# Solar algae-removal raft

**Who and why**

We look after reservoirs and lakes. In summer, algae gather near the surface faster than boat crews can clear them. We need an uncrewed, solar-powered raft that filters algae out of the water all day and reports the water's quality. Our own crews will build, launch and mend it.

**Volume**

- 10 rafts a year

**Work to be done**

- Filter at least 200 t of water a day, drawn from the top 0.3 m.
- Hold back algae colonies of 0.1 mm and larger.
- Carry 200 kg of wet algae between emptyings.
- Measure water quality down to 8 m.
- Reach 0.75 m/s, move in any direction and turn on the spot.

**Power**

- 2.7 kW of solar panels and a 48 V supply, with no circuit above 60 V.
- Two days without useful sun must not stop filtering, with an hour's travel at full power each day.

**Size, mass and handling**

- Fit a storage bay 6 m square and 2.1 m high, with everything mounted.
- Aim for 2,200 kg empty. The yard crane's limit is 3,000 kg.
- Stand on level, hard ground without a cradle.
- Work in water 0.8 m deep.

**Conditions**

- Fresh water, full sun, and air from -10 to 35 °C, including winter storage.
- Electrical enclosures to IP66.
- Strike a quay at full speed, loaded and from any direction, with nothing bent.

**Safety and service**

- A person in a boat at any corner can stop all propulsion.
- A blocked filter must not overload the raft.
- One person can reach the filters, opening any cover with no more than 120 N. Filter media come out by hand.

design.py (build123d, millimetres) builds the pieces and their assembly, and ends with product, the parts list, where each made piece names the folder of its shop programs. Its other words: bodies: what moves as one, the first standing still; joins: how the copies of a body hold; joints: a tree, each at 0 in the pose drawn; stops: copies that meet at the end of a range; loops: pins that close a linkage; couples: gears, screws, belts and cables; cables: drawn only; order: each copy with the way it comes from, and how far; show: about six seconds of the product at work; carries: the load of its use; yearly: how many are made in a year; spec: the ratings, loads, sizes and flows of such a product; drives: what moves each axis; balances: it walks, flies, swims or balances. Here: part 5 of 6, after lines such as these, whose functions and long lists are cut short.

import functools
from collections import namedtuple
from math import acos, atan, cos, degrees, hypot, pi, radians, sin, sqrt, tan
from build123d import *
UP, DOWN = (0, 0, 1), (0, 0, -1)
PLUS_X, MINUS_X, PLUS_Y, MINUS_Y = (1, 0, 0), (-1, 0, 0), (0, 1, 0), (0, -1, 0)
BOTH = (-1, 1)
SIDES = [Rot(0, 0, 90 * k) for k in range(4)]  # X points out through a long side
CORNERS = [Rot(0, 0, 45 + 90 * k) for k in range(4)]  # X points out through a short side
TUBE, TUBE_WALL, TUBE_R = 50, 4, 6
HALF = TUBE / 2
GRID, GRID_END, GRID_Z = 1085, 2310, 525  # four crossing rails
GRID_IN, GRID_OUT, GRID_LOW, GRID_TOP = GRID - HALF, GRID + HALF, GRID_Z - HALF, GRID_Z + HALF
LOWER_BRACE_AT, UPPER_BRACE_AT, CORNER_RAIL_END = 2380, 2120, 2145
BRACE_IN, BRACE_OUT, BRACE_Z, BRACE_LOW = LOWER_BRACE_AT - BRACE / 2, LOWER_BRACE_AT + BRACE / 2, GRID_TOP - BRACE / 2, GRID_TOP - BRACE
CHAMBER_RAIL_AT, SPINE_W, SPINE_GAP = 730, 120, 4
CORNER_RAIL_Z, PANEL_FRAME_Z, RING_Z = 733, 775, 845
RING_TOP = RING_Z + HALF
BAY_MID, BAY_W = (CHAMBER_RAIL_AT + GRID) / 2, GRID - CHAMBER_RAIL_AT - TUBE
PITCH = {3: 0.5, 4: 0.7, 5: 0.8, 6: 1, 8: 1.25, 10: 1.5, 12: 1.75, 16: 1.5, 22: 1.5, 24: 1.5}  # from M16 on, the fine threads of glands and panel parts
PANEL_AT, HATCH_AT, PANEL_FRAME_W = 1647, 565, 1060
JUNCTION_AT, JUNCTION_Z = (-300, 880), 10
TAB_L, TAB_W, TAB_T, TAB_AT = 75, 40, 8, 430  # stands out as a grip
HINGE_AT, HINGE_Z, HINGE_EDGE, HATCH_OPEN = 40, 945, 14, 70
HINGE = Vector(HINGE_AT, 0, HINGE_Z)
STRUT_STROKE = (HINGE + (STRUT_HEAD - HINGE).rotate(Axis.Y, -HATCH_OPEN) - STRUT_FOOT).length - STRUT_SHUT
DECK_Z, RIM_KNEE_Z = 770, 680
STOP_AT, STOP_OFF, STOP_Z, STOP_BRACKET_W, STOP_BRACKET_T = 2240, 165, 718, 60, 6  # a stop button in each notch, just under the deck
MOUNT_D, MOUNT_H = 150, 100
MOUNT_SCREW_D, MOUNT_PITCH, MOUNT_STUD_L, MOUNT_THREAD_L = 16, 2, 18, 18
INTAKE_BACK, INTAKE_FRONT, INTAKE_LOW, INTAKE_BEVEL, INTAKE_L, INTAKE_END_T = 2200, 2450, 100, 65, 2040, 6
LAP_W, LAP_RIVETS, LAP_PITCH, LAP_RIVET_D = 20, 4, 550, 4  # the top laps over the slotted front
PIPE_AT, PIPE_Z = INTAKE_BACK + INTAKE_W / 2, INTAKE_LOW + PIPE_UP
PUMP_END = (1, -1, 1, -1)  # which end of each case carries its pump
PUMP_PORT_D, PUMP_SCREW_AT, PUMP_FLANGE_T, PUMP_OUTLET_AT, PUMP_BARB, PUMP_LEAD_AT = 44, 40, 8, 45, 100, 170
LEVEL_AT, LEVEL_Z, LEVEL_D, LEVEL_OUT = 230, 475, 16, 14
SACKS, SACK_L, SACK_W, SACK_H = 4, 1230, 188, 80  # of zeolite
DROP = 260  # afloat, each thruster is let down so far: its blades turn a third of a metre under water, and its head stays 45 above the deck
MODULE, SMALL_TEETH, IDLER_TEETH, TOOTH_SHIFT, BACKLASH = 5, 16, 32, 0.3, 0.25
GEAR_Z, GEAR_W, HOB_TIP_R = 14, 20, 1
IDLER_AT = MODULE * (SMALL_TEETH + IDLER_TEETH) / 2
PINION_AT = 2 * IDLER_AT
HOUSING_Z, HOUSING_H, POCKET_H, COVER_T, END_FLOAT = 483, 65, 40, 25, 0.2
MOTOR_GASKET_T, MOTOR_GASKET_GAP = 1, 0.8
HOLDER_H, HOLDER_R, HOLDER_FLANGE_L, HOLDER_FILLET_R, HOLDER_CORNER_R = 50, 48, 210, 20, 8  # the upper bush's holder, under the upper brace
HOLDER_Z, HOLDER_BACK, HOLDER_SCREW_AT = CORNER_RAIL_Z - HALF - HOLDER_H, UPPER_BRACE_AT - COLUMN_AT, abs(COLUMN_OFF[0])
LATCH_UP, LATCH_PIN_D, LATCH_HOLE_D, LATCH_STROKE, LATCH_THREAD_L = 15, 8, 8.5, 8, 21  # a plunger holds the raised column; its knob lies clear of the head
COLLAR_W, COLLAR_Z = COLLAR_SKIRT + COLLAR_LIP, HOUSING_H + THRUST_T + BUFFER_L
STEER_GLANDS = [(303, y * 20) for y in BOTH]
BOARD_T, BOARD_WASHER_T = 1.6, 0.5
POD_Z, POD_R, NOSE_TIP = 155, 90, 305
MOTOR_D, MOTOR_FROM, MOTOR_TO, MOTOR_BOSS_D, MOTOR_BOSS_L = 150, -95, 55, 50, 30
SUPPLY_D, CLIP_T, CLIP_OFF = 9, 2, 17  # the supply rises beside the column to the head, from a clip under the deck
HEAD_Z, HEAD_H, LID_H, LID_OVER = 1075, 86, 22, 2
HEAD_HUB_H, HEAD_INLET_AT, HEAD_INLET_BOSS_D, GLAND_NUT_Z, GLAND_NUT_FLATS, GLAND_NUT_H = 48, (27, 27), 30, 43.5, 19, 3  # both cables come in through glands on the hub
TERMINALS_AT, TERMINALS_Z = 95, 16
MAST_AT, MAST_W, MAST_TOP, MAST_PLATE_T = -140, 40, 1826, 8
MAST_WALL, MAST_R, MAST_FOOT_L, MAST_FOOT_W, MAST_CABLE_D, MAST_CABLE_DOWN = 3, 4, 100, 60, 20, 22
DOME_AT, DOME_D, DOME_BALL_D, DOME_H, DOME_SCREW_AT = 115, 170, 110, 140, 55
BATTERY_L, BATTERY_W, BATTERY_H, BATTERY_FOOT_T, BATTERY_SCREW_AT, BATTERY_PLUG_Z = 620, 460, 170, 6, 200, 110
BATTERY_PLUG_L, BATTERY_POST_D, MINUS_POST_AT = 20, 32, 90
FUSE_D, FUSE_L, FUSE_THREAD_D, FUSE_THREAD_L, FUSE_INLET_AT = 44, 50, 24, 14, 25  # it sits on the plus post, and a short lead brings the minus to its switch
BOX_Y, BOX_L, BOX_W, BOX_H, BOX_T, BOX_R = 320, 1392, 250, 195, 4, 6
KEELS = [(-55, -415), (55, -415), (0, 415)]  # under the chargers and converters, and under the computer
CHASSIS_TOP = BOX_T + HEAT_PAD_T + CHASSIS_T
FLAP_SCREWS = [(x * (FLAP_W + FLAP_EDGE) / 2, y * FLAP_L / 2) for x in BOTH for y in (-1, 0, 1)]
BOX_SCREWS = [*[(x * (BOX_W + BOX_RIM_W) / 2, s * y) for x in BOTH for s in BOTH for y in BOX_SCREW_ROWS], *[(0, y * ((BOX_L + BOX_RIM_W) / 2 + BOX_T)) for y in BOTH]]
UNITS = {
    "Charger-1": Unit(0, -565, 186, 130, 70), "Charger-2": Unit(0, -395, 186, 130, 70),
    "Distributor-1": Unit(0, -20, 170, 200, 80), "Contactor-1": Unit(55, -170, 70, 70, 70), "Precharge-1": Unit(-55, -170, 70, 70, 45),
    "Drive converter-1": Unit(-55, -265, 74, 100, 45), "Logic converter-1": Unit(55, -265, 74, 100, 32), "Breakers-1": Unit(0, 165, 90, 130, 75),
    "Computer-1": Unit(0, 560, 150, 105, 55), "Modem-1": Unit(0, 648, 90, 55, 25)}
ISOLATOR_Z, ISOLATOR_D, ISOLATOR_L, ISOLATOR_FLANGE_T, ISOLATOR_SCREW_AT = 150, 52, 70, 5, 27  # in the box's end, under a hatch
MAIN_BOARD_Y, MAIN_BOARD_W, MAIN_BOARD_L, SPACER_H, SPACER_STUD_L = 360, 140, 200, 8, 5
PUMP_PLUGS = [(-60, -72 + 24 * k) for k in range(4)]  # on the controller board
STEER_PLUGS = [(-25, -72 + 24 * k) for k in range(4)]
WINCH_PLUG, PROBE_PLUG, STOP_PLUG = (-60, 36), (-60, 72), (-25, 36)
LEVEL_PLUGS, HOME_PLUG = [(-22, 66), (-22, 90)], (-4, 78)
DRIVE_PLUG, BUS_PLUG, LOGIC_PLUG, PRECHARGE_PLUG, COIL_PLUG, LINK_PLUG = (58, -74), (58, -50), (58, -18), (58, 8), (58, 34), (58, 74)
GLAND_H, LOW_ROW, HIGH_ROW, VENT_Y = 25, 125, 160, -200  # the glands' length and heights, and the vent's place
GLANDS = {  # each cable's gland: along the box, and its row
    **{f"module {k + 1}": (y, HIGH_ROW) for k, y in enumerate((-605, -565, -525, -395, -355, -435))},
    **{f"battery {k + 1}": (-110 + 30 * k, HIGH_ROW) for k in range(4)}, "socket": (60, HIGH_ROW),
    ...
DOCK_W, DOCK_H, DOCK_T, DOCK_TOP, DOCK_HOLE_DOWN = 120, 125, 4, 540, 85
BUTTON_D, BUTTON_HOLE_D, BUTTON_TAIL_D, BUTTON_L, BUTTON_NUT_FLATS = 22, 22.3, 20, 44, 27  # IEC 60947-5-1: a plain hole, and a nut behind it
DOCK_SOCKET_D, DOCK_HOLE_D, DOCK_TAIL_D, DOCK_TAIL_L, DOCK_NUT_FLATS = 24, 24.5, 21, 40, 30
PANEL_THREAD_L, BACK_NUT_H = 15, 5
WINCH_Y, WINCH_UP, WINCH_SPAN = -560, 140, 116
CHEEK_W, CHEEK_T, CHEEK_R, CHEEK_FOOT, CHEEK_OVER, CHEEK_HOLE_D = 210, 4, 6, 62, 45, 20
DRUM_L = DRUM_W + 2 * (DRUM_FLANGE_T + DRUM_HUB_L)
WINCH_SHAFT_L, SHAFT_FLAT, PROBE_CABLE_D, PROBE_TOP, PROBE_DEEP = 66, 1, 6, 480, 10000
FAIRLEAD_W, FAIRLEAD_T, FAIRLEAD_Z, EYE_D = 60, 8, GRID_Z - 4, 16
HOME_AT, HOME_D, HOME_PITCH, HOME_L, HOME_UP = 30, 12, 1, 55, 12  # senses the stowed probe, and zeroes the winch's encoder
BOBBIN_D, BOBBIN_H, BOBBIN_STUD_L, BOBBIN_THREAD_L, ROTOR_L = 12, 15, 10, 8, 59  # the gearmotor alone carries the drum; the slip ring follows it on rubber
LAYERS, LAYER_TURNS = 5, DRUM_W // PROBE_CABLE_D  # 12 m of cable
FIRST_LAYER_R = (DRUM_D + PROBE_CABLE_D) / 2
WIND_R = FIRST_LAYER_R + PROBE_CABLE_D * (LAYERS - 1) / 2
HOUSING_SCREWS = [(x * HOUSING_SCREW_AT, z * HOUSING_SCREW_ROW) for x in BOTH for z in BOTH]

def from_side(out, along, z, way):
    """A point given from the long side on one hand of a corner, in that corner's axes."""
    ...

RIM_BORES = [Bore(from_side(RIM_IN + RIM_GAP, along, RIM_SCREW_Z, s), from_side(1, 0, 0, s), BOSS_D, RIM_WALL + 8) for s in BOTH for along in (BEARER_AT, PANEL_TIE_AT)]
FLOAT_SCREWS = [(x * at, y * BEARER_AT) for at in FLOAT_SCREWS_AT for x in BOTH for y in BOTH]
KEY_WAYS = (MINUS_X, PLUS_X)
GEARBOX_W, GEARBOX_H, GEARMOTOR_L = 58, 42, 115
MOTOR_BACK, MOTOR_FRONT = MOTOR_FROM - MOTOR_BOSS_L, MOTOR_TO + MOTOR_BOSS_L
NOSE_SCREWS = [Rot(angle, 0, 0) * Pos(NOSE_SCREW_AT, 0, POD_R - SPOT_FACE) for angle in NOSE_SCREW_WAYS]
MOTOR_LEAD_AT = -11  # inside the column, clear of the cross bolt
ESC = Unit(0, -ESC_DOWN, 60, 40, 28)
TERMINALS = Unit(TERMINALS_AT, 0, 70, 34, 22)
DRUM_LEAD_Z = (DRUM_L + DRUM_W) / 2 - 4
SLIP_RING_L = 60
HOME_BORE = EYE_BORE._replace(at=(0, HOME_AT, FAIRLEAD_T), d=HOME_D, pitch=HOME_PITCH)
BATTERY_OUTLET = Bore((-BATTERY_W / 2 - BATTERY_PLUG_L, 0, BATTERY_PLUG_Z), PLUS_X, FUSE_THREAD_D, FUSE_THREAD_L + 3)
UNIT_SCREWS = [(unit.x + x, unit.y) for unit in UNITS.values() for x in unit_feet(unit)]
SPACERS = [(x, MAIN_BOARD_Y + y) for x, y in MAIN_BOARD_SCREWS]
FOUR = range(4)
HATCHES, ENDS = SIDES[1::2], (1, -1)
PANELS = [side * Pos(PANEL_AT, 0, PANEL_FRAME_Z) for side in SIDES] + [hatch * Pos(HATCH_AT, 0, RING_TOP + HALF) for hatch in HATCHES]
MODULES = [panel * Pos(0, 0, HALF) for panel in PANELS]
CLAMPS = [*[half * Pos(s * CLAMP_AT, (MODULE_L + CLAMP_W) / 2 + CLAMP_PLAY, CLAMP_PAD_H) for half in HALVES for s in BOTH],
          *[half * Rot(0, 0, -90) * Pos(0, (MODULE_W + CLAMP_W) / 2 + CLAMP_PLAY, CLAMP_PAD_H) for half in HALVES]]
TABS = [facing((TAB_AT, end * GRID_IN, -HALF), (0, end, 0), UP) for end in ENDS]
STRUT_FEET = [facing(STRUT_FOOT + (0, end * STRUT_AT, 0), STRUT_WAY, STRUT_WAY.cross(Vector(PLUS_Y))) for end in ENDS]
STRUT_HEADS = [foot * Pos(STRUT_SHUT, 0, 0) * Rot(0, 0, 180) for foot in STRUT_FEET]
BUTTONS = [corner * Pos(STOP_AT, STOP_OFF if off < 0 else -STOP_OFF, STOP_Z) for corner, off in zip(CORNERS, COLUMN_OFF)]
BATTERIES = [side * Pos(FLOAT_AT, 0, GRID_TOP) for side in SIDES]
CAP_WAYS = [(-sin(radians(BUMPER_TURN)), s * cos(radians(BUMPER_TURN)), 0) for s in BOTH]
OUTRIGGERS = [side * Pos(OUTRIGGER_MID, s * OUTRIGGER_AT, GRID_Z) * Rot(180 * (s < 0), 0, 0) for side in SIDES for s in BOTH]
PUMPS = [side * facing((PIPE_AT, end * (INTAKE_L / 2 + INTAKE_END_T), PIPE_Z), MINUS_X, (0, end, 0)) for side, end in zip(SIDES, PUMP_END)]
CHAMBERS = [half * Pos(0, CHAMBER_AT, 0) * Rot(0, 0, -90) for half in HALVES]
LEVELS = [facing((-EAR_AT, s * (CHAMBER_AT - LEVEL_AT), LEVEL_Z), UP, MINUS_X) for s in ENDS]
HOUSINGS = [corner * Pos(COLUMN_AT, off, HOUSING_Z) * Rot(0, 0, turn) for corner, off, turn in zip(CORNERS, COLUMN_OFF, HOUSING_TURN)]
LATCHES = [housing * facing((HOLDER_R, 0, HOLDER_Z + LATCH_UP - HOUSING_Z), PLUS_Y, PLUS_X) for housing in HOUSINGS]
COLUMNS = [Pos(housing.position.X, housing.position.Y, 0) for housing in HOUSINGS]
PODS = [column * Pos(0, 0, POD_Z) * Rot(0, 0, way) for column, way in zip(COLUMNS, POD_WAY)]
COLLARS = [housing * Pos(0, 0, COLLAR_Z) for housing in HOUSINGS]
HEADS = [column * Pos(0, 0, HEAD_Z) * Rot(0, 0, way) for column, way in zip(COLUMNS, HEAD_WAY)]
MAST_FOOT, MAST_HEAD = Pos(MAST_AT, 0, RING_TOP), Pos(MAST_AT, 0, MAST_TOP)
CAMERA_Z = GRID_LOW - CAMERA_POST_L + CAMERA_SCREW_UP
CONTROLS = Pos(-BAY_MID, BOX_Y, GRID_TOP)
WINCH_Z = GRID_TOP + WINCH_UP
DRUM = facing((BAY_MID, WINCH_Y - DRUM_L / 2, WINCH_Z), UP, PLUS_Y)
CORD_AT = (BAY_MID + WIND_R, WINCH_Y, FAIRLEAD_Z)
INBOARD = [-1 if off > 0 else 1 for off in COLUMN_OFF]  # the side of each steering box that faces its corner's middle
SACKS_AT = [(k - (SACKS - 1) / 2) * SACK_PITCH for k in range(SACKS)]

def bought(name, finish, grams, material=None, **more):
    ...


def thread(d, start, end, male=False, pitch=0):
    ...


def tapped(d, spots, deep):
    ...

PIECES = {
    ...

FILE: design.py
    "Battery fuse": bought("terminal fuse 58 V 35 A with two-pole rotary switch, IP67", "red plastic", 130, threads=[thread(FUSE_THREAD_D, (0, 0, 0), (0, 0, -FUSE_THREAD_L), True)]),
    "Fuse window": bought("hinged inspection window with quarter-turn latch, 170 x 370, IP67", "clear", 520, "PC", threads=tapped(5, FLAP_SCREWS, 11)),
    "Bumper mount": bought("rubber bobbin mount 150 x 100, 70 Shore A, 250 N/mm in shear, takes 310 J in 50 mm, stainless M16 stud and M16 socket", "black rubber", 3200, threads=[
        thread(MOUNT_SCREW_D, (0, 0, 0), (0, 0, MOUNT_THREAD_L), pitch=MOUNT_PITCH), thread(MOUNT_SCREW_D, (0, 0, MOUNT_H), (0, 0, MOUNT_H + MOUNT_STUD_L), True, MOUNT_PITCH)]),
    "Heat pad": bought("thermal gap pad 1 mm, 3 W/mK, cut to size", "grey rubber", 850, "silicone"),
    "Spacer": bought("hexagon spacer M3 x 8, male and female", "brass", 2, threads=[thread(3, (0, 0, 0), (0, 0, -SPACER_STUD_L), True), thread(3, (0, 0, SPACER_H), (0, 0, SPACER_H - 6))]),
    "Charger": bought("boost MPPT solar charger with three fused and switched inputs of 58 V 15 A, 48 V 30 A out", "blue paint", 1400),
    "Distributor": bought("DC distributor 58 V with shunt, 150 A main fuse and seven branch fuses", "blue plastic", 1800),
    "Isolator": bought("battery isolator switch 58 V 200 A, with sealed flange, IP67", "red plastic", 250),
    "Contactor": bought("DC contactor 58 V 150 A, coil 12 V 3 W", "black plastic", 430),
    "Precharge": bought("precharge unit 58 V: relay with coil 12 V 1 W, resistor 10 ohm 100 W, thermal cut-out and 6 A fuse", "black plastic", 220),
    "Drive converter": bought("DC converter 48 V to 24 V 20 A, with input fuse", "aluminium", 550),
    "Logic converter": bought("DC converter 48 V to 12 V 8 A, with input fuse", "aluminium", 330),
    "Breakers": bought("four DC circuit breakers 58 V 25 A, manual reset, with common negative bar", "white plastic", 650),
    "Computer": bought("fanless vision computer 12 V 20 W", "black paint", 1000),
    "Modem": bought("LTE modem 12 V 4 W with GNSS receiver and inertial unit", "dark grey paint", 150),
    "Stop button": bought("emergency stop button 22 mm, 24 V 2 A, normally closed, IP68", "red plastic", 60, threads=[thread(BUTTON_D, (0, 0, 0), (0, 0, -PANEL_THREAD_L), True)]),
    "Charging socket": bought("docking socket, two poles, 58 V 30 A, with blocking diode, IP68", "black plastic", 110, threads=[thread(DOCK_SOCKET_D, (0, 0, 0), (0, 0, -PANEL_THREAD_L), True)]),
}


# ---------------------------------------------------------------- joins

def one(piece, k=0):
    return f"{piece}-{k + 1}"


def some(piece, count, k=0):
    """The copies of a piece in the k-th of several like units."""
    return [one(piece, k * count + i) for i in range(count)]


def each(k, *pieces):
    return [one(piece, k) for piece in pieces]


def joined(how, firsts, seconds):
    return [[a, b, how] for a in firsts for b in seconds]


def paired(how, firsts, seconds):
    return [[a, b, how] for a, b in zip(firsts, seconds)]


INNER_RAILS = ["Cross rail-1", "Main rail-1", "Cross rail-2", "Main rail-2"]
SIDE_RAILS = [["Main rail-2", "Main rail-1"], ["Arm-1", "Arm-2"], ["Main rail-1", "Main rail-2"], ["Arm-3", "Arm-4"]]
RING = ["Ring end-1", "Ring side-1", "Ring end-2", "Ring side-2"]


def side_joins(k):
    after, outer = (k + 1) % 4, [one("Cross rail", k + 2)]
    posts, corner_rails, rails = some("Rim post", 4, k), some("Corner rail", 2, k), some("Panel rail", 2, k)
    ends, hangers = each(k, "Intake end", "Pump plate"), some("Bumper hanger", 2, k)
    return [
        *joined("weld", outer, [*SIDE_RAILS[k], *some("Bearer", 2, k), *some("Outrigger", 2, k), *posts]),
        *joined("weld", [INNER_RAILS[k]], some("Bearer", 2, k)),
        *joined("weld", [one("Lower brace", k)], [SIDE_RAILS[k][1], SIDE_RAILS[after][0]]),
        *paired("weld", some("Inner post", 2, k), some("Bearer", 2, k)),
        *joined("weld", [one("Centre post", k)], [one("Main rail", k // 2), corner_rails[1], one("Corner rail", 2 * after), RING[k], RING[after]]),
        *paired("weld", corner_rails, posts[::3]),
        *joined("weld", [one("Upper brace", k)], [corner_rails[1], one("Corner rail", 2 * after)]),
        *joined("weld", rails[:1], posts),
        *joined("weld", rails[1:], some("Inner post", 2, k)),
        [RING[k], RING[after], "weld"],
        [one("Lifting lug", k), one("Main rail", k // 2), "weld"],
        [one("Bay bearer", k), one("Chamber rail", 1 - k // 2), "weld"],
        [one("Bay bearer", k), one("Cross rail", 1 - k // 2), "weld"],
        *joined("weld", [one("Bumper", k)], [*some("Bumper cap", 2, k), *some("Bumper bracket", 2, k)]),
        *joined("weld", [one("Lower brace", k)], [*hangers, *some("Mount seat", 4, k)[1::2]]),
        *paired("weld", hangers, [SIDE_RAILS[k][1], SIDE_RAILS[after][0]]),
        *[join for i in (2 * k, 2 * k + 1) for join in joined("weld", [one("Bumper hanger", i)], [one("Hanger post", i), *some("Mount seat", 2, i)])],
        *joined("weld", [one("Upper brace", k)], some("Hanger post", 2, k)),
        *joined("weld", ends, each(k, "Intake back", "Intake front", "Intake top", "Pipe guide")),
        [*each(k, "Filter pipe", "Intake cover"), "weld"],
        [*each(k, "Stop bracket", "Upper brace"), "weld"],
        [*each(k, "Upper brace", "Clip nut"), "crimp"],
        *joined("weld", [one("Rim", k)], [one("Rim splice", k), one("Rim splice", after)]),  # by hot plate
        *joined("rests", [one("Rim", k)], [one("Lower brace", k), one("Outrigger", 2 * k + 1), one("Outrigger", 2 * after)]),
        *joined("weld", [one("Intake back", k)], each(k, "Intake front", "Intake top")),
        *joined("weld", [one("Intake top", k)], some("Intake cleat", 2, k)),
        *[join for i in (2 * k, 2 * k + 1) for tube, nuts in (("Outrigger", "Intake nut"), ("Bearer", "Battery nut"))
          for join in joined("crimp", [one(tube, i)], some(nuts, 2, i))],
        *joined("weld", [one("Float", k)], some("Float nut", len(FLOAT_SCREWS), k)),  # spin-welded
        *joined("weld", [one("Rim", k)], some("Rim nut", 4, k)),  # spin-welded
        *joined("crimp", [one("Bay bearer", k)], some("Bay nut", 2, k)),
        *joined("crimp", corner_rails[1:], some("Border nut", 2, 2 * k)),
        *joined("crimp", [one("Corner rail", 2 * after)], some("Border nut", 2, 2 * k + 1)),
        [*each(k, "Float plug", "Float"), "weld"],  # spin-welded
    ]


HOSES = ["Long hose-1", "Short hose-1", "Long hose-2", "Short hose-2"]


def thruster_joins(k):
    walls = each(k, "Steering housing", "Steering cover")
    return [
        *paired("press", some("Steering seal", 2, k), walls),
        *paired("press", some("Bearing outer ring", 2, k), walls),
        *joined("press", [*some("Dowel", 2, k), one("Idler pin", k)], walls[:1]),
        *[join for how in ("press", "snap") for join in paired(how, some("Column bush", 2, k), each(k, "Steering sleeve", "Column holder"))],
        [*each(k, "Thrust washer", "Steering housing"), "rests"],
        [*each(k, "Depth collar", "Drop buffer"), "rests"],
        [*each(k, "Drive pin", "Armature"), "press"],
        *joined("press", [HOSES[k]], each(k, "Pump", "Spray coupler")),  # pushed on by hand, and held by its clips
        *joined("tie", some("Hose strap", 2, k), [HOSES[k], ("Main rail-1", "Arm-1", "Main rail-2", "Arm-3")[k]]),
        [*each(k, "Spray nipple", "Spray bar"), "weld"],
        [*each(k, "Spray plug", "Spray bar"), "press"],
        *joined("clamp", [HOSES[k]], each(k, "Pump clip", "Spray clip")),
    ]


def filter_joins(k):
    ends = some("Basket end", 2, k)
    return [
        *joined("weld", [one("Chamber", k)], some("Chamber end", 2, k)),
        *paired("weld", some("Chamber ear", 2, k), some("Chamber end", 2, k)[::-1]),
        *joined("weld", ends, [one("Basket", k), *some("Spray bar", 2, k)]),
        [*each(k, "Mesh liner", "Chamber"), "rests"],
        [*each(k, "Fine floor mat", "Mesh liner"), "rests"],
        [*each(k, "Coarse floor mat", "Fine floor mat"), "rests"],
        *[join for grade in ("Fine", "Coarse") for where in ("side", "end") for join in joined("rests", some(f"{grade} {where} mat", 2, k), [one(f"{grade} floor mat", k)])],
        [*each(k, "Basket", "Chamber"), "rests"],
        *joined("rests", some("Zeolite", SACKS, k), [one("Basket", k)]),
        *paired("rests", some("Catch mat", SACKS, k), some("Zeolite", SACKS, k)),
        *joined("weld", [one("Main rail", k)], [*some("Cross rail", 2), *some("Chamber rail", 2), *some("Arm", 2, k)]),
        *joined("crimp", [one("Chamber rail", k)], some("Chamber nut", 4, k)),
        *joined("crimp", [one("Ring end", k)], some("Ring nut", 4, k)),
        *[join for piece in (some("Hatch tab", 2, k), some("Hinge leaf", 2, k), some("Strut lug", 2, 2 * k + 1)) for join in paired("weld", some("Panel tie", 2, 4 + k), piece)],
        *joined("weld", ["Spine-1"], some("Strut lug", 2, 2 * k)),
        [*each(k, "Hinge bracket", "Spine tab"), "weld"],
    ]


JOINS = [  # metal is TIG welded; "crimp" is the setting of a rivet nut
    *[join for k in FOUR for join in side_joins(k) + thruster_joins(k)],
    *[join for k in range(2) for join in filter_joins(k)],
    *[join for k in range(6) for join in joined("weld", some("Panel rail", 2, k), some("Panel tie", 2, k))],
    *[join for k in range(6) for i in range(2) for join in joined("weld", [one("Panel tie", 2 * k + i)], some("Clamp pad", len(CLAMPS), k)[2 * i:2 * i + 2])],
    *[join for k in range(6) for join in paired("weld", some("Panel rail", 2, k), some("Clamp pad", len(CLAMPS), k)[4:])],
    *joined("weld", ["Spine-1"], some("Spine tab", 2)),
    *joined("crimp", ["Spine-1"], some("Mast nut", 4)),
    *joined("weld", ["Fairlead-1"], some("Bay bearer", 2, 1)),
    *paired("press", some("Mast grommet", 3), ["Spine-1", "Mast foot-1", "Mast-1"]),
    ["Camera post-1", "Cross rail-1", "weld"],
    ["Dock plate-1", "Lower brace-2", "weld"],
    *joined("weld", ["Mast-1"], ["Mast foot-1", "Mast top-1"]),
    *joined("weld", ["Box end-1", "Isolator end-1"], ["Control box-1", "Box rim-1"]),
    *joined("weld", ["Box rim-1", *some("Cooling keel", len(KEELS))], ["Control box-1"]),
]


# ---------------------------------------------------------------- axes

def point(place, at=(0, 0, 0)):
    return [round(v, 3) for v in (place * Pos(*at)).position]


def way(place, along):
    return [round(v, 6) for v in (place * Pos(*along)).position - place.position]


MODULE_PARTS = ("Module frame", "Module laminate", "Module cells", "Module ribbons")
BODIES = {"hull": ["Main rail-1"], "drum": ["Winch drum-1", "Winch shaft-1", "Slip ring rotor-1", *some("Drum screw", 2)], "probe": ["Probe-1"]}
JOINTS, STOPS, LOOPS, COUPLES, DRIVES = [], [], [], [], []
for k in FOUR:
    n = k + 1
    BODIES |= {
        f"sleeve {n}": [*each(k, "Steering sleeve", "Drop buffer", "Depth collar", "Collar screw"), *some("Key screw", 2, k), *some("Bearing inner ring", 2, k), one("Column bush", 2 * k)],
        f"latch {n}": each(k, "Latch pin"),
        f"thruster {n}": [*each(k, "Column", "Pod", "Nose", "Socket bolt", "Socket nut", "Thruster motor", "Head", "Head set screw", "Head nut", "Speed controller", "Terminal block", "Head gasket", "Head lid"),
                          *[copy for piece, count in (("Socket washer", 2), ("Motor washer", 4), ("Motor screw", 4), ("Nose screw", 3), ("Head gland", 2), ("Gland nut", 2), ("Speed controller screw", 2),
                                                     ("Terminal screw", 2), ("Head screw", 4))
                            for copy in some(piece, count, k)]],
        f"propeller {n}": each(k, "Armature", "Drive pin", "Propeller", "Propeller washer", "Propeller nut"),
        f"idler {n}": each(k, "Idler", "Limit magnet"),
        f"pinion {n}": each(k, "Pinion", "Steering shaft", "Encoder magnet"),
        f"impeller {n}": each(k, "Impeller")}
    unlatched = {f"latch {n}": LATCH_STROKE}
    JOINTS += [
        {"name": f"latch {n}", "type": "slide", "on": "hull", "moves": f"latch {n}", "at": point(LATCHES[k]), "axis": way(LATCHES[k], UP), "range": [0, LATCH_STROKE],
         "holds_by": each(k, "Latch pin", "Latch body")},
        {"name": f"steering {n}", "type": "hinge", "on": "hull", "moves": f"sleeve {n}", "at": point(HOUSINGS[k]), "axis": UP, "range": [-180, 180], "after": unlatched},
        {"name": f"depth {n}", "type": "slide", "on": f"sleeve {n}", "moves": f"thruster {n}", "at": point(COLLARS[k]), "axis": DOWN, "range": [0, DROP],
         "after": unlatched, "holds_by": each(k, "Latch pin", "Column")},
        {"name": f"propeller {n}", "type": "hinge", "on": f"thruster {n}", "moves": f"propeller {n}", "at": point(PODS[k]), "axis": way(PODS[k], PLUS_X)},
        {"name": f"idler {n}", "type": "hinge", "on": "hull", "moves": f"idler {n}", "at": point(HOUSINGS[k], (IDLER_AT, 0, GEAR_Z)), "axis": UP},
        {"name": f"pinion {n}", "type": "hinge", "on": "hull", "moves": f"pinion {n}", "at": point(HOUSINGS[k], (PINION_AT, 0, GEAR_Z)), "axis": UP},
        {"name": f"pump {n}", "type": "hinge", "on": "hull", "moves": f"impeller {n}", "at": point(PUMPS[k]), "axis": way(PUMPS[k], UP)}]
    STOPS += [*[{"joint": f"depth {n}", "at": at, "between": [one("Key screw", 2 * k), one("Column", k)]} for at in (0, DROP)],
              *[{"joint": f"latch {n}", "at": at, "between": each(k, "Latch pin", "Latch body")} for at in (0, LATCH_STROKE)]]
    COUPLES += [
        {"follows": f"idler {n}", "drive": f"steering {n}", "ratio": -SMALL_TEETH / IDLER_TEETH, "between": each(k, "Idler", "Steering sleeve")},
        {"follows": f"pinion {n}", "drive": f"idler {n}", "ratio": -IDLER_TEETH / SMALL_TEETH, "between": each(k, "Pinion", "Idler")}]
    DRIVES += [
        {"joint": f"steering {n}", "by": each(k, "Steering gearmotor", "Steering shaft"), "rated": 6.6, "peak": 12, "speed": 72, "brake": True},
        {"joint": f"propeller {n}", "by": each(k, "Thruster motor", "Armature"), "rated": 4.2, "peak": 6, "speed": 9180},
        {"joint": f"pump {n}", "by": each(k, "Pump", "Impeller"), "rated": 0.15, "peak": 0.3, "speed": 16800}]
SCREW_OUT = 360 * (25 - TAB_T) / PITCH[8]

for k, hatch in enumerate(HATCHES):
    name, units, axis = f"hatch {k + 1}", (2 * k, 2 * k + 1), way(hatch, MINUS_Y)
    BODIES[name] = [*some("Panel rail", 2, 4 + k), *some("Panel tie", 2, 4 + k), *each(4 + k, *MODULE_PARTS), *some("Hatch tab", 2, k), *some("Hinge leaf", 2, k), *some("Strut lug", 2, 2 * k + 1),
                    *some("Pivot screw", 6, k)[2:], *[copy for piece in ("Clamp pad", "Module clamp", "Module screw") for copy in some(piece, len(CLAMPS), 4 + k)]]
    JOINTS += [{"name": name, "type": "hinge", "on": "hull", "moves": name, "at": point(hatch, HINGE), "axis": axis, "range": [0, HATCH_OPEN],
                "after": {f"hatch screw {i + 1}": SCREW_OUT for i in units}, "holds_by": each(2 * k, "Strut rod", "Strut cylinder")}]
    STOPS += [{"joint": name, "at": 0, "between": [one("Panel rail", 8 + 2 * k), one("Ring side", k)]}, {"joint": name, "at": HATCH_OPEN, "between": each(2 * k, "Strut rod", "Strut cylinder")}]
    for i, tab, foot, head in zip(units, TABS, STRUT_FEET, STRUT_HEADS):
        screw, rod_end, tube_end = (f"{part} {i + 1}" for part in ("hatch screw", "strut rod", "strut cylinder"))
        BODIES |= {screw: each(i, "Hatch screw"), rod_end: each(i, "Strut rod"), tube_end: each(i, "Strut cylinder")}
        JOINTS += [
            {"name": screw, "type": "screw", "on": "hull", "moves": screw, "at": point(PANELS[4 + k] * tab, (HALF, 0, 0)), "axis": UP, "pitch": PITCH[8], "range": [0, SCREW_OUT], "comes_out": True},
            {"name": rod_end, "type": "hinge", "on": "hull", "moves": rod_end, "at": point(hatch * foot), "axis": axis},
            {"name": tube_end, "type": "slide", "on": rod_end, "moves": tube_end, "at": point(hatch * foot), "axis": way(hatch * foot, PLUS_X), "range": [0, STRUT_STROKE]}]
        LOOPS += [{"between": [tube_end, name], "at": point(hatch * head), "axis": axis}]
PAY_OUT = WIND_R * pi / 180  # at the middle layer; the outer one gives 18% more and the inner 18% less
JOINTS += [
    {"name": "winch", "type": "hinge", "on": "hull", "moves": "drum", "at": point(DRUM), "axis": PLUS_Y, "range": [0, PROBE_DEEP / PAY_OUT]},
    {"name": "probe", "type": "cord", "on": "hull", "moves": "probe", "at": CORD_AT, "axis": DOWN, "range": [0, PROBE_DEEP]}]
COUPLES += [{"follows": "probe", "drive": "winch", "ratio": PAY_OUT, "drum": "Winch drum-1"}]
DRIVES += [{"joint": "winch", "by": ["Winch gearmotor-1", "Winch shaft-1"], "rated": 5, "peak": 9, "speed": 120, "brake": True}]


# ---------------------------------------------------------------- order of assembly

def put(names, along=UP, travel=100, place=Location()):
    return {"put": [names] if isinstance(names, str) else names, "from": way(place, along), "travel": travel}


def steered_in(names, place, *moves):
    """Comes in by several straight moves, given from its place outward."""
    return {"put": [names] if isinstance(names, str) else names, "path": [way(place, move) for move in moves]}


def built(name, *steps):
    return {"group": name, "steps": [{"put": steps[0]}, *steps[1:]]}


def all_of(piece, count):
    return some(piece, count)


def frame_steps():
    return [
        {"put": ["Main rail-1"]},
        put([*all_of("Cross rail", 2), *all_of("Chamber rail", 2), "Arm-1", "Arm-2"]),
        put("Main rail-2"), put(["Arm-3", "Arm-4"]), put(all_of("Cross rail", 6)[2:]),
        put([*all_of("Bearer", 8), *all_of("Outrigger", 8), *all_of("Lower brace", 4), *all_of("Bay bearer", 4)]),
        put(all_of("Bumper hanger", 8)), put(["Camera post-1", *all_of("Mount seat", 16)], DOWN), put([*all_of("Lifting lug", 4), "Fairlead-1"]), put("Dock plate-1", PLUS_X, 100, CORNERS[1]),
        put([*all_of("Rim post", 16), *all_of("Inner post", 8), *all_of("Centre post", 4), *all_of("Hanger post", 8)]),
        *[put(all_of("Corner rail", 8)[first::2], UP, 150) for first in (0, 1)], put(all_of("Upper brace", 4), UP, 150), put(all_of("Stop bracket", 4)),
        put(all_of("Ring end", 2)), put(all_of("Ring side", 2)),
        put(all_of("Panel rail", 8), UP, 200), put(all_of("Panel tie", 8), UP, 200), put(all_of("Clamp pad", 4 * len(CLAMPS)), UP, 200),
        put([*all_of("Battery nut", 16), *all_of("Chamber nut", 8), *all_of("Bay nut", 8), *all_of("Ring nut", 8), *all_of("Border nut", 16)], UP, 500),
        *[put(some("Intake nut", 2, i), PLUS_Y, 60, outrigger) for i, outrigger in enumerate(OUTRIGGERS)],
        put(all_of("Clip nut", 4), DOWN, 700), put(all_of("Cable clip", 4), DOWN, 700), put(all_of("Clip screw", 4), DOWN, 700)]


def hull_steps(k):
    side, pump = SIDES[k], PUMPS[k]
    return [
        built(f"float {k + 1}", [one("Float", k)], put(some("Float nut", len(FLOAT_SCREWS), k), UP, 40), {"put": each(k, "Float foam"), "in_place": "poured"}, put(one("Float plug", k), UP, 30)),
        put(f"@float {k + 1}", DOWN, 600), put(some("Float screw", len(FLOAT_SCREWS), k), UP, 400),
        built(f"pipe {k + 1}", [one("Intake cover", k)], put(one("Filter pipe", k), UP, 50, pump)),
        built(f"face {k + 1}", [one("Intake front", k)], put(one("Intake top", k), PLUS_X, 300, side), put(some("Lap rivet", LAP_RIVETS, k), PLUS_X, 20, side)),
        built(f"intake {k + 1}", [one("Intake back", k)], put(one("Intake end", k), DOWN, 50, pump), put(one("Pump plate", k), UP, 50, pump),
              put(one("Pipe guide", k), UP, 400), put(f"@face {k + 1}", PLUS_X, 300, side), put(some("Intake cleat", 2, k), UP, 30),
              put(f"@pipe {k + 1}", DOWN, 2100, pump), put(some("Intake cover screw", 2, k), DOWN, 50, pump),
              put(each(k, "Pump", "Impeller"), UP, 50, pump), put(some("Pump screw", 4, k), UP, 250, pump)),
        put(f"@intake {k + 1}", PLUS_X, 400, side), *[put(some("Intake screw", 2, 2 * k + i), (0, s, 0), 60, side) for i, s in enumerate(BOTH)],
        built(f"battery {k + 1}", [one("Battery", k)], put(one("Battery fuse", k), MINUS_X, 30, side)), put(f"@battery {k + 1}", UP, 400), put(some("Battery screw", 4, k), UP, 400)]


def filter_steps(k):
    place, fillings = CHAMBERS[k], (some("Zeolite", SACKS, k), some("Catch mat", SACKS, k))
    layers = [put(some(f"{grade} {where} mat", 1 + (where != "floor"), k), UP, 900) for grade in ("Fine", "Coarse") for where in ("floor", "side", "end")]
    return [
        built(f"chamber {k + 1}", [one("Chamber", k)], *[put(one(piece, 2 * k + i), (0, s * turn, 0), 60, place) for piece, turn in (("Chamber end", 1), ("Chamber ear", -1)) for i, s in enumerate(BOTH)]),
        put(f"@chamber {k + 1}", UP, 900), put(some("Chamber screw", 4, k), UP, 400), put(one("Mesh liner", k), UP, 900), *layers,
        steered_in(one("Level switch", k), Location(), (100, 0, 0), (0, 0, 600)), steered_in(one("Level nut", k), Location(), (-100, 0, 0), (0, 0, -500)),
        built(f"basket {k + 1}", [one("Basket", k)], *[put(wall, (0, s, 0), 50, place) for wall, s in zip(some("Basket end", 2, k), BOTH)], put(some("Spray bar", 2, k), PLUS_Y, 1400, place),
              put(some("Spray plug", 2, k), MINUS_Y, 50, place), *[put(each(2 * k + i, "Spray nipple", "Spray coupler"), PLUS_Y, 50, place) for i in range(2)]),
        put(f"@basket {k + 1}", UP, 400),
        *[step for layer in fillings for step in (put(layer[::3], UP, 500), *[steered_in(layer[i], place, (0, 0, SACK_H + 5), (-SACKS_AT[i], 0, 0), (0, 0, 400)) for i in (1, 2)])]]


def hose_steps(k):
    return [{"put": [HOSES[k]], "in_place": "threaded"}, {"put": each(k, "Pump clip", "Spray clip"), "in_place": "opened"}, {"put": some("Hose strap", 2, k), "in_place": "tied"}]


def control_steps():
    return [
        built("box", ["Control box-1"], put("Isolator end-1", MINUS_Y), put("Box end-1", PLUS_Y), put("Box rim-1"), put(all_of("Cooling keel", len(KEELS)), DOWN),
              put([*all_of("Box gland", len(GLANDS)), "Box vent-1"], MINUS_X)),
        put("@box", UP, 700), put("Heat pad-1", UP, 400),
        built("chassis", ["Chassis plate-1"], put([*UNITS, *all_of("Spacer", len(SPACERS))]), put(all_of("Unit screw", len(UNIT_SCREWS)), UP, 120),
              put("Controller board-1", UP, 120), put(all_of("Controller board screw", len(SPACERS)), UP, 120)),
        put("@chassis", UP, 400), put(all_of("Mount seal", 4), UP, 400), put(all_of("Chassis screw", 4), UP, 400),
        *[steered_in(names, CONTROLS, (0, -120, 0), (0, 0, 500)) for names in ("Isolator-1", all_of("Isolator screw", 4))],
        put("Box gasket-1", UP, 200), put(all_of("Lid spacer", len(BOX_SCREWS)), UP, 200),
        built("lid", ["Box lid-1"], put("Fuse window-1"), put(all_of("Window screw", len(FLAP_SCREWS)), DOWN)), put("@lid", UP, 200), put(all_of("Lid screw", len(BOX_SCREWS)), UP, 200),
        built("winch drive", ["Winch cheek-1"], put(["Winch gearmotor-1", "Winch shaft-1"], MINUS_Y), put(some("Winch screw", 4), PLUS_Y), put("Winch drum-1", PLUS_Y), put("Drum screw-1")),
        built("winch end", ["Slip ring-1", "Slip ring rotor-1"], put(all_of("Slip ring mount", 4), MINUS_Y), put("Winch cheek-2", MINUS_Y), put(all_of("Slip ring screw", 4), MINUS_Y)),
        put(["Fairlead eye-1", "Home sensor-1"], UP, 400), put("@winch drive", UP, 400), put("@winch end", PLUS_Y, 60), put(["Drum screw-2", *all_of("Cheek screw", 4)], UP, 400), put("Probe-1", DOWN, 600),
        put(all_of("Stop button", 4), UP, 200), put(all_of("Stop nut", 4), DOWN, 400), put("Charging socket-1", PLUS_X, 100, CORNERS[1]), put("Dock nut-1", MINUS_X, 100, CORNERS[1])]


def thruster_steps(k):
    pod, n = PODS[k], k + 1
    seals, bearings = some("Steering seal", 2, k), [each(2 * k + i, "Bearing outer ring", "Bearing inner ring") for i in range(2)]
    bushes, collar = some("Column bush", 2, k), COLLARS[k]
    return [
        built(f"holder {n}", [one("Column holder", k)], put(bushes[1], UP, 30)), put(f"@holder {n}", PLUS_X, 400, CORNERS[k]), put(some("Holder screw", 2, k), UP, 100),
        built(f"sleeve {n}", [one("Steering sleeve", k)], put(bushes[0], UP, 130)),
        built(f"idler {n}", [one("Idler", k)], put(one("Limit magnet", k), DOWN, 20)),
        built(f"cover {n}", [one("Steering cover", k)], put(seals[1]), put(bearings[1]), put(some("Board washer", 3, k)), put(one("Steering board", k)), put(some("Steering board screw", 3, k))),
        built(f"steering box {n}", [one("Steering housing", k)], put(seals[0], DOWN), put(bearings[0], DOWN), put(one("Gearmotor gasket", k)), put(each(k, "Steering gearmotor", "Steering shaft")),
              put(some("Gearmotor screw", 4, k), DOWN), put(one("Pinion", k), DOWN), put(one("Encoder magnet", k), DOWN), put(f"@sleeve {n}", DOWN, 150),
              put(f"@idler {n}", DOWN), put([one("Idler pin", k), *some("Dowel", 2, k), one("Cover seal", k)], DOWN), put(f"@cover {n}", DOWN),
              put(some("Cover screw", 4, k), DOWN), put([one("Thrust washer", k), *some("Steering gland", 2, k)]), put(one("Drop buffer", k)),
              put(one("Depth collar", k)), put(one("Collar screw", k), PLUS_Y, 30, collar)),
        put(f"@steering box {n}", DOWN, 700), put(some("Housing screw", len(HOUSING_SCREWS), k), PLUS_X, 150, CORNERS[k]),
        built(f"pod {n}", [one("Pod", k)], put(each(k, "Thruster motor", "Armature"), PLUS_X, 350, pod), *[put(some(piece, 4, k), MINUS_X, 150, pod) for piece in ("Motor washer", "Motor screw")],
              put(one("Speed controller", k), PLUS_X, 100, pod), put(some("Speed controller screw", 2, k), PLUS_X, 100, pod),
              put(one("Nose", k), PLUS_X, 50, pod), *[put(screw, UP, 30, pod * place) for screw, place in zip(some("Nose screw", 3, k), NOSE_SCREWS)],
              put(one("Drive pin", k), PLUS_Y, 120, pod), put(one("Propeller", k), MINUS_X, 100, pod), put(one("Propeller washer", k), MINUS_X, 60, pod), put(one("Propeller nut", k), MINUS_X, 60, pod),
              put(one("Column", k)), *[put(washer, (0, s, 0), 80, pod) for washer, s in zip(some("Socket washer", 2, k), BOTH)],
              put(one("Socket bolt", k), PLUS_Y, 150, pod), put(one("Socket nut", k), MINUS_Y, 80, pod)),
        put(f"@pod {n}", DOWN, 1200), put(each(k, "Latch body", "Latch pin"), UP, 50, LATCHES[k]), *[put(screw, along, 30, collar) for screw, along in zip(some("Key screw", 2, k), KEY_WAYS)]]


def bumper_steps(k):
    corner, n = CORNERS[k], k + 1
    return [
        built(f"bumper {n}", [one("Bumper", k)], *[put(cap, along, 50, corner) for cap, along in zip(some("Bumper cap", 2, k), CAP_WAYS)], put(some("Bumper bracket", 2, k), MINUS_X, 300, corner)),
        put(some("Bumper mount", 4, k), DOWN, 400), put(f"@bumper {n}", DOWN, 400), put(some("Bumper bolt", 4, k), DOWN, 400)]


def rim_steps():
    inward, pairs = [tuple(-v for v in bore.along) for bore in RIM_BORES[::2]], [(k, i) for k in FOUR for i in range(2)]
    return [
        built("rim", ["Rim-1"], *[put(one(name, k), UP, 300) for k in (1, 2, 3) for name in ("Rim splice", "Rim")], put("Rim splice-1", UP, 300),
              *[put(some("Rim nut", 2, 2 * k + i), inward[i], 40, CORNERS[k]) for k, i in pairs]),
        put("@rim", UP, 600),
        *[steered_in(some(piece, 2, 2 * k + i), CORNERS[k], from_side(-110, 0, 0, BOTH[i]), from_side(0, -80, 0, BOTH[i]), (0, 0, 500)) for piece in ("Rim bush", "Rim screw") for k, i in pairs]]


def corner_steps(k):
    head, n = HEADS[k], k + 1
    return [
        put(one("Corner plate", k), UP, 500), put(one("Corner border", k), UP, 500), put(some("Border screw", 4, k), UP, 500),
        built(f"head {n}", [one("Head", k)], put([one("Head nut", k), *some("Gland nut", 2, k)], DOWN), put([one("Terminal block", k), *some("Head gland", 2, k)]),
              put(some("Terminal screw", 2, k)), put(one("Head gasket", k)), put(one("Head lid", k)), put(some("Head screw", 4, k), DOWN, 120)),
        put(f"@head {n}"), put(one("Head set screw", k), MINUS_X, 50, head)]


def module_steps(k):
    return [put(each(k, *MODULE_PARTS), UP, 500), *[put(some(piece, len(CLAMPS), k), UP, 500) for piece in ("Module clamp", "Module screw")]]


def hatch_steps(k):
    """A hatch is hung on the spine, with its gas springs."""
    hatch, screws = HATCHES[k], some("Pivot screw", 6, k)
    return [
        put(some("Strut lug", 2, 2 * k), PLUS_X, 100, hatch), put(f"@hatch {k + 1}", UP, 300), *[put(each(2 * k + i, "Strut rod", "Strut cylinder"), DOWN) for i in range(2)],
        *[put(screws[i::2], (0, end, 0), 120, hatch) for i, end in enumerate(ENDS)]]


def centre_steps():
    return [
        *[built(f"hatch {k + 1}", [one("Panel rail", 8 + 2 * k)], put(some("Panel tie", 2, 4 + k)), put(one("Panel rail", 9 + 2 * k)), put(some("Strut lug", 2, 2 * k + 1), DOWN),
                put([*some("Hatch tab", 2, k), *some("Hinge leaf", 2, k), *some("Clamp pad", len(CLAMPS), 4 + k)]), *module_steps(4 + k)) for k in range(2)],
        built("centre", ["Spine-1"], put(all_of("Spine tab", 2)), put(all_of("Hinge bracket", 2)), put(all_of("Mast nut", 4)), put("Mast grommet-1", DOWN), *hatch_steps(0), *hatch_steps(1)),
        put("@centre", UP, 400), put([*all_of("Spine screw", 4), *all_of("Hatch screw", 4)], UP, 400),
        built("mast", ["Mast-1"], put("Mast foot-1", DOWN), put("Mast top-1"), put("Mast grommet-2", DOWN), put("Mast grommet-3", PLUS_X, 250), put("Dome camera-1", DOWN, 200),
              put([*all_of("Dome screw", 3), "Antenna-1"])),
        put("@mast", UP, 400), put(all_of("Mast screw", 4), UP, 500)]


ORDER = [
    *frame_steps(), put("Underwater camera-1", MINUS_X), put("Camera screw-1", PLUS_X),
    *[step for k in FOUR for step in hull_steps(k)],
    *[step for k in range(2) for step in filter_steps(k)],
    *control_steps(),
    *[step for steps in (hose_steps, thruster_steps, bumper_steps) for k in FOUR for step in steps(k)],
    *rim_steps(),
    *[step for steps in (corner_steps, module_steps) for k in FOUR for step in steps(k)],
    *centre_steps()]


# ---------------------------------------------------------------- cables

def course(body, points, d):
    """Points and headings of a cable along straight runs, with bends of four diameters."""
    corners = [Vector(p) for p in points]
    runs = [b - a for a, b in zip(corners, corners[1:])]
    marks = [(corners[0], runs[0])]
    for k, (before, after) in enumerate(zip(runs, runs[1:])):
        room = min(before.length / (2.05 if k else 1.02), after.length / (2.05 if k < len(runs) - 2 else 1.02))
        back = min(max(4 * d * tan(radians(before.get_angle(after)) / 2), 2 * d), room)
        marks += [(corners[k + 1] - before.normalized() * back, before), (corners[k + 1] + after.normalized() * back, after)]
    return [[body, [round(v, 1) for v in at], [round(v, 4) for v in heading.normalized()]] for at, heading in [*marks, (corners[-1], runs[-1])]]


def cable(d, points, finish="black rubber", body="hull", then=()):
    return {"d": d, "finish": finish, "through": course(body, points, d) + list(then)}


def points(place, *spots):
    return [point(place, spot) for spot in spots]


def terminal(name, x=0, y=0):
    unit = UNITS[name]
    return unit.x + x, unit.y + y, CHASSIS_TOP + unit.high


def isolator_lead(x, end):
    """From one of the isolator's studs, over the chargers, down to a terminal."""
    return cable(12, points(CONTROLS, (x, ISOLATOR_L - BOX_L / 2 - BOX_T, ISOLATOR_Z), (x, end[1] - 120, ISOLATOR_Z), (*end[:2], ISOLATOR_Z), end), "orange rubber")


PLUG_H = 9
HEAD_GLAND_TOP, IN_HEAD_Z = HEAD_HUB_H + GLAND_H - 2, HEAD_H + 13


def plug(at):
    # a lead ends at its socket's mouth; the keyed plug on it isn't drawn
    return at[0], MAIN_BOARD_Y + at[1], CHASSIS_TOP + SPACER_H + BOARD_T + PLUG_H


def link(d, first, second, z, finish):
    """A lead inside the control box, from one terminal to another."""
    return cable(d, points(CONTROLS, first, (*first[:2], z), (*second[:2], z), second), finish)


def out_of_box(name, start):
    """From a terminal up to the cable's gland."""
    x, z = start[0], start[2]
    y, row = GLANDS[name]
    return points(CONTROLS, (x, y, z), (x, y, row))


LANES = [*[f"{kind} {k + 1}" for kind in ("thruster", "steering", "pump") for k in FOUR], "stop", "socket", *[f"{kind} {k + 1}" for kind in ("battery", "module") for k in FOUR],
         "winch", "probe", "camera", "home", "stop loop"]
FIRST_LANE, LANE_PITCH, LANE_Z = 1185, 14, GRID_TOP + 6  # the harness rings the raised centre, tied to the bearers
RISER_AT, UNDER_SPINE_Z, LEVEL_DROP_AT = GRID + 5, RING_Z - HALF - 8, GRID_OUT + 30  # what crosses the control box is tied under the spine


def lane_of(name):
    k = LANES.index(name)
    return FIRST_LANE + LANE_PITCH * (k // 2), LANE_Z + 12 * (k % 2)


def to_lane(name, start, turns):
    """Out of the box, down to the cable's lane, and round the given corners of the ring."""
    (lane, z), (y, row) = lane_of(name), GLANDS[name]
    return [*out_of_box(name, start), (-lane, BOX_Y + y, GRID_TOP + row), (-lane, BOX_Y + y, z), *[(x * lane, y * lane, z) for x, y in turns]]


def to_corner(name, start, k):
    return to_lane(name, start, ([(-1, 1), (1, 1)], [(-1, 1)], [(-1, -1)], [(-1, -1), (1, -1)])[k])


def to_side(name, start, k, along):
    (lane, z), hand = lane_of(name), 1 if along > 0 else -1
    return [*to_lane(name, start, ([(-1, hand), (1, hand)], [(-1, 1)], [], [(-1, -1)])[k]), point(SIDES[k], (lane, along, z))]


def to_spine(name, start, aside):
    """Out of the box, up, and along the ring to the spine."""
    y, row = GLANDS[name]
    return [*out_of_box(name, start), (-RISER_AT, BOX_Y + y, GRID_TOP + row), (-RISER_AT, BOX_Y + y, UNDER_SPINE_Z), (-RISER_AT, aside, UNDER_SPINE_Z)]


def up_the_mast(name, start, d, aside, *ends):
    low = UNDER_SPINE_Z - 35
    return cable(d, [*to_spine(name, start, aside), (MAST_AT - 200, aside, UNDER_SPINE_Z), (MAST_AT - 100, aside, low), (MAST_AT, aside, low), *points(MAST_HEAD, *[(x, aside, z) for x, z in ends])])


def hatch_cable(k):
    """From under the spine, in a loop that opens with the hinge, to a centre module."""
    hatch, x, y, onward = HATCHES[k], HATCH_AT + JUNCTION_AT[0], JUNCTION_AT[1], BOTH[k]
    turn, z = y + 110 * onward, UNDER_SPINE_Z
    fixed = [*to_spine(f"module {k + 5}", terminal("Charger-2", -40), -HINGE_AT * onward), *points(hatch, (HINGE_AT, turn, z), (x - 70, turn, z - 20))]
    carried = points(hatch, (SPINE_W, y, RING_TOP + 12), (x, y, RING_TOP + 12), (x, y, RING_TOP + TUBE + JUNCTION_Z))
    return cable(7, fixed, then=[["hull", point(hatch, (x - 20, y + 40 * onward, z)), way(hatch, (0, -onward, 0))], *course(f"hatch {k + 1}", carried, 7)])


def supply_cable(k):
    """From a breaker to the clip under the deck, in a slack loop beside the holder, and over it, round the column and up to the head: too short to reach the water."""
    n, corner, head, hand = k + 1, CORNERS[k], HEADS[k], INBOARD[k]
    y, z, over = hand * (2 * HOLDER_SCREW_AT - CLIP_OFF), CORNER_RAIL_Z - HALF - CLIP_T - SUPPLY_D / 2, HOLDER_Z + HOLDER_H + SUPPLY_D
    x, low, r = UPPER_BRACE_AT + 60, HOUSING_Z + COLLAR_Z + 30, hypot(*HEAD_INLET_AT) + SUPPLY_D
    run = points(corner, (UPPER_BRACE_AT - 200, y, LANE_Z + 10), (UPPER_BRACE_AT - 100, y, z), (x, y, z), (x, y - hand * 40, low), (x, y - hand * 110, low), (x, y - hand * 140, over))
    inlet, column = point(head, (*HEAD_INLET_AT, over - HEAD_Z)), COLUMNS[k].position + (0, 0, over)
    first, last = ((Vector(at) - column).normalized() for at in (run[-1], inlet))
    turn = -first.get_signed_angle(last)
    round_column = [tuple(column + first.rotate(Axis.Z, turn / 2) * r / cos(radians(turn / 4)))] * (abs(turn) > 60)
    marks = course("hull", [*to_corner(f"thruster {n}", terminal("Breakers-1", -30), k), *run, *round_column, inlet, (*inlet[:2], DECK_Z)], SUPPLY_D)
    rise = points(head, (*HEAD_INLET_AT, 0), (*HEAD_INLET_AT, HEAD_GLAND_TOP))
    inside = points(head, (*HEAD_INLET_AT, HEAD_GLAND_TOP), (*HEAD_INLET_AT, IN_HEAD_Z), (TERMINALS_AT + 20, 10, IN_HEAD_Z), (TERMINALS_AT + 20, 10, TERMINALS_Z + TERMINALS.high))
    return {"d": SUPPLY_D, "finish": "white rubber", "through": [*marks[:-3], *[[f"sleeve {n}", *mark[1:]] for mark in marks[-3:]], *course(f"thruster {n}", rise, SUPPLY_D)[:1], *course(f"thruster {n}", inside, SUPPLY_D)]}


def pod_cables(k):
    """The speed controller's supply turns in the nose, runs back over the motor and up the column to the head; the motor's lead is a short loop."""
    body, head, turn, over, top = f"thruster {k + 1}", HEADS[k], MOTOR_FRONT + 40, (MOTOR_D + 9) / 2, MOTOR_TO + ESC.high
    inside = points(head, (0, 0, HEAD_GLAND_TOP), (0, 0, IN_HEAD_Z), (TERMINALS_AT - 10, -10, IN_HEAD_Z), (TERMINALS_AT - 10, -10, TERMINALS_Z + TERMINALS.high))
    supply = points(PODS[k], (top, 15, ESC.y), (turn + 15, 15, ESC.y), (turn, 0, over - 2), (MOTOR_TO + 5, 0, over), (MOTOR_LEAD_AT, 0, over), (MOTOR_LEAD_AT, 0, 300), (0, 0, 500), (0, 0, HEAD_Z - POD_Z))
    phases = points(PODS[k], (MOTOR_FRONT, 0, 0), (turn - 10, 0, 0), (turn - 10, -15, ESC.y), (top, -15, ESC.y))
    return [cable(8, supply, "red rubber", body, course(body, inside, 8)), cable(7, phases, "black rubber", body)]

def side_cables(k):
    n, housing = k + 1, HOUSINGS[k]
    lead_at, board = PUMP_END[k] * (INTAKE_L / 2 + INTAKE_END_T + PUMP_LEAD_AT), BOARD_WASHER_T + BOARD_T
    feed, motor_lead = STEER_GLANDS
    battery = to_side(f"battery {n}", terminal("Distributor-1", -40), k, 0)
    return [
        cable(10, [*battery, (*battery[-1][:2], GRID_TOP + BATTERY_PLUG_Z), point(BATTERIES[k], Vector(BATTERY_OUTLET.at) - (FUSE_L, 0, 0))], "orange rubber"),
        cable(6, points(BATTERIES[k] * Pos(BATTERY_OUTLET.at), (0, MINUS_POST_AT, 0), (-FUSE_INLET_AT, MINUS_POST_AT, 0), (-FUSE_INLET_AT, FUSE_D / 2, 0))),
        cable(7, [*to_side(f"module {n}", terminal("Charger-1", -40), k, JUNCTION_AT[1]), point(MODULES[k], (*JUNCTION_AT, JUNCTION_Z))]),
        cable(6, [*to_corner(f"pump {n}", plug(PUMP_PLUGS[k]), k // 2 * 2),
                  *points(SIDES[k], (2000, lead_at, LANE_Z), (2080, lead_at, 400), (PIPE_AT, lead_at, 400), (PIPE_AT, lead_at, PIPE_Z + 36))]),
        cable(6, [*to_corner(f"steering {n}", plug(STEER_PLUGS[k]), k), *points(housing, (*feed, 140), (*feed, board))], "grey rubber"),
        cable(5, points(housing, (*motor_lead, board), (*motor_lead, 135), (PINION_AT, 0, 135), (PINION_AT, 0, HOUSING_H + MOTOR_GASKET_GAP + GEARBOX_H))),
        supply_cable(k), *pod_cables(k)]


def to_button(k, aside):
    """From a corner of the lanes up to one of a stop button's two terminals."""
    tail = STOP_BRACKET_T - BUTTON_L
    return points(BUTTONS[k], (-150, aside, tail - 30), (0, aside, tail - 30), (0, aside, tail))


def stop_loop(k, after):
    lane, z = lane_of("stop loop")
    return cable(5, [*to_button(k, 5)[::-1], *[point(SIDES[i], (lane, lane, z)) for i in (k, after)], *to_button(after, -5)], "red rubber")


def level_cable(k):
    name, x = f"level {k + 1}", -LEVEL_DROP_AT - 10 * k
    (y, row), end = GLANDS[name], point(LEVELS[k], (0, 0, LEVEL_OUT))
    return cable(4, [*out_of_box(name, plug(LEVEL_PLUGS[k])), (x, BOX_Y + y, GRID_TOP + row), (x, BOX_Y + y, LEVEL_Z), (x, *end[1:]), end], "grey rubber")


def bay_cable(name, start, d, *spots):
    return cable(d, [*to_side(name, start, 0, spots[0][1]), (*spots[0], lane_of(name)[1]), *spots[1:]])


def wound(quarter):
    """The probe's cable on the drum, so many quarter turns from its inner end."""
    layer, along = divmod(quarter, 4 * LAYER_TURNS)
    r, angle = FIRST_LAYER_R + PROBE_CABLE_D * layer, pi + pi / 2 * quarter
    z = DRUM_L / 2 + (-1) ** layer * PROBE_CABLE_D * ((LAYER_TURNS - 1) / 2 - min(along / 4, LAYER_TURNS - 1))
    return ["drum", point(DRUM, (r * cos(angle), r * sin(angle), z)), way(DRUM, (-sin(angle), cos(angle), 0))]


WINCH_FACE = WINCH_SPAN / 2 + CHEEK_T
HOME_TOP = point(Pos(CORD_AT) * Pos(HOME_BORE.at), (0, 0, HOME_UP))
SOCKET_Z = DOCK_TOP - DOCK_HOLE_DOWN
WOUND = [wound(quarter) for quarter in range(4 * LAYER_TURNS * LAYERS)]

# Rails. Solar: each module has its own lead, 41 V 11 A and 56 V open on the coldest day, so nothing passes the 60 V of wet places; three feed each charger, through its fuses and input switch.
# 48 V bus (51.2 V, 27 kWh, 150 A main fuse): four batteries, each with a 35 A fuse and a switch on its own terminal and a lead of 2 x 4 mm2 (25 A peak), both chargers and the docking socket meet
#   at the distributor; the isolator follows it.
# 48 V drives, 100 A peak, behind the contactor: a 25 A breaker and a cable with its CAN pair to each head's terminal block, and on down the column to the speed controller in the pod
#   (17 A rated, 22 A peak), which gives the motor its three phases. The precharge unit lies across the contactor's studs: its 10 ohm fill the drives' 6 mF with 5 A in 0.3 s, and the
#   controller board closes the contactor only once the speed controllers report the bus within 2 V of the batteries. If the 24 V rail lives with both open, it reports a welded contact and won't start.
# 24 V drives, 20 A, from the drive converter behind the contactor, to the controller board: a switch and cable for each pump (2.5 A), a bridge for the winch (1 A, 2.5 A peak; its cable also
#   carries the encoder), and a cable with CAN to each steering board (0.8 A, 2 A peak), which carries the encoder, two limit switches and the gearmotor's bridge. The worms are the brakes.
# 12 V logic, 8 A, from the logic converter on the contactor's supply stud: controller board, computer, both cameras (through the computer's ports), modem with antenna, probe (RS-485, through the slip ring).
#   On the board, its logic (1.6 A), the stop loop with both coils (1 A) and the probe (0.2 A, self-resetting, behind 10 ohm) each have a fuse of their own, so a flooded probe lead stops nothing else.
#   The controller board reads both level switches, each of which stops its chamber's two pumps, and the winch's home sensor, each through a cable and plug of its own.
#   The probe's RS-485 pair and the drives' CAN pair each pass a TVS array at their plug before they reach a transceiver.
# Stop: the four buttons lie in series with the coils of contactor and precharge relay and the controller board's two switches, so any button, a remote command or the watchdog cuts all drives and leaves the radio on.
CABLES = [
    *[lead for k in FOUR for lead in side_cables(k)],
    *[lead(k) for lead in (hatch_cable, level_cable) for k in range(2)],
    bay_cable("winch", plug(WINCH_PLUG), 6, (BAY_MID, WINCH_Y - 230), (BAY_MID, WINCH_Y - 230, WINCH_Z), (BAY_MID, WINCH_Y - WINCH_FACE - GEARBOX_H, WINCH_Z)),
    bay_cable("probe", plug(PROBE_PLUG), 6, (BAY_MID, WINCH_Y + 350), (BAY_MID, WINCH_Y + 350, WINCH_Z), (BAY_MID, WINCH_Y + WINCH_FACE + BOBBIN_H + SLIP_RING_L, WINCH_Z)),
    bay_cable("camera", terminal("Computer-1", -40), 6, (GRID_IN - 60, 10), (GRID_IN - 60, 10, CAMERA_Z + 55)),
    cable(4, points(CONTROLS, plug(HOME_PLUG), (*plug(HOME_PLUG)[:2], LOW_ROW)) + to_side("home", (HOME_PLUG[0], 0, LOW_ROW), 0, HOME_TOP[1])[1:] + [(*HOME_TOP[:2], lane_of("home")[1]), HOME_TOP], "grey rubber"),
    cable(3, points(DRUM, (0, 0, DRUM_L + 40), (0, 0, DRUM_LEAD_Z), (-FIRST_LAYER_R, 0, DRUM_LEAD_Z)), "yellow rubber", "drum"),
    {"d": PROBE_CABLE_D, "finish": "yellow rubber", "through": WOUND},
    {"d": PROBE_CABLE_D, "finish": "yellow rubber", "through": [["hull", WOUND[-1][1], DOWN], ["hull", point(Pos(CORD_AT), (0, 0, 2 * FAIRLEAD_T)), DOWN], ["hull", CORD_AT, DOWN], ["probe", [*CORD_AT[:2], PROBE_TOP], DOWN]]},
    cable(5, [*to_corner("stop", plug(STOP_PLUG), 1), *to_button(1, -5)], "red rubber"),
    *[stop_loop(k, after) for k, after in ((1, 0), (0, 3), (3, 2))],
    cable(10, [*to_corner("socket", terminal("Distributor-1", -40), 1),
               *points(CORNERS[1], (2150, 400, LANE_Z + 6), (2250, 400, SOCKET_Z), *[(BRACE_OUT + DOCK_T - DOCK_TAIL_L + 10, y, SOCKET_Z) for y in (400, DOCK_TAIL_D / 2)])]),
    up_the_mast("dome", terminal("Computer-1", -40), 6, 3, (0, -MAST_CABLE_DOWN), (DOME_AT - DOME_D / 2, -MAST_CABLE_DOWN)),
    up_the_mast("antenna", terminal("Modem-1", -20), 5, -3, (0, -2)),
    link(10, terminal("Charger-1", 70), terminal("Distributor-1", 70, -50), 170, "orange rubber"),
    link(10, terminal("Charger-2", 40), terminal("Distributor-1", 40, -50), 160, "orange rubber"),
    isolator_lead(-13, terminal("Distributor-1", -13, -50)),
    isolator_lead(13, terminal("Contactor-1", 20, -20)),
    link(12, terminal("Contactor-1", 20, 20), terminal("Breakers-1", 30, -40), 170, "orange rubber"),
    *[link(5, terminal("Contactor-1", -28, s * 10), terminal("Precharge-1", 25, s * 10), 110, "orange rubber") for s in BOTH],
    link(4, plug(PRECHARGE_PLUG), terminal("Precharge-1", -10), 128, "blue rubber"),
    link(7, terminal("Contactor-1", -20, 20), terminal("Drive converter-1", 0, -20), 140, "orange rubber"),
    link(6, terminal("Contactor-1", 0, -22), terminal("Logic converter-1", 0, -20), 155, "orange rubber"),
    link(8, terminal("Drive converter-1", 20, 30), plug(DRIVE_PLUG), 150, "red rubber"),
    link(6, terminal("Logic converter-1", 25, 30), plug(LOGIC_PLUG), 130, "red rubber"),
    link(6, terminal("Logic converter-1", -10, 30), terminal("Computer-1", 30, -30), 180, "red rubber"),
    link(4, plug(BUS_PLUG), terminal("Breakers-1", 30, 50), 125, "grey rubber"),
    link(4, plug(COIL_PLUG), terminal("Contactor-1", -5), 140, "blue rubber"),
    link(5, plug(LINK_PLUG), terminal("Computer-1", 58, -30), 120, "grey rubber"),
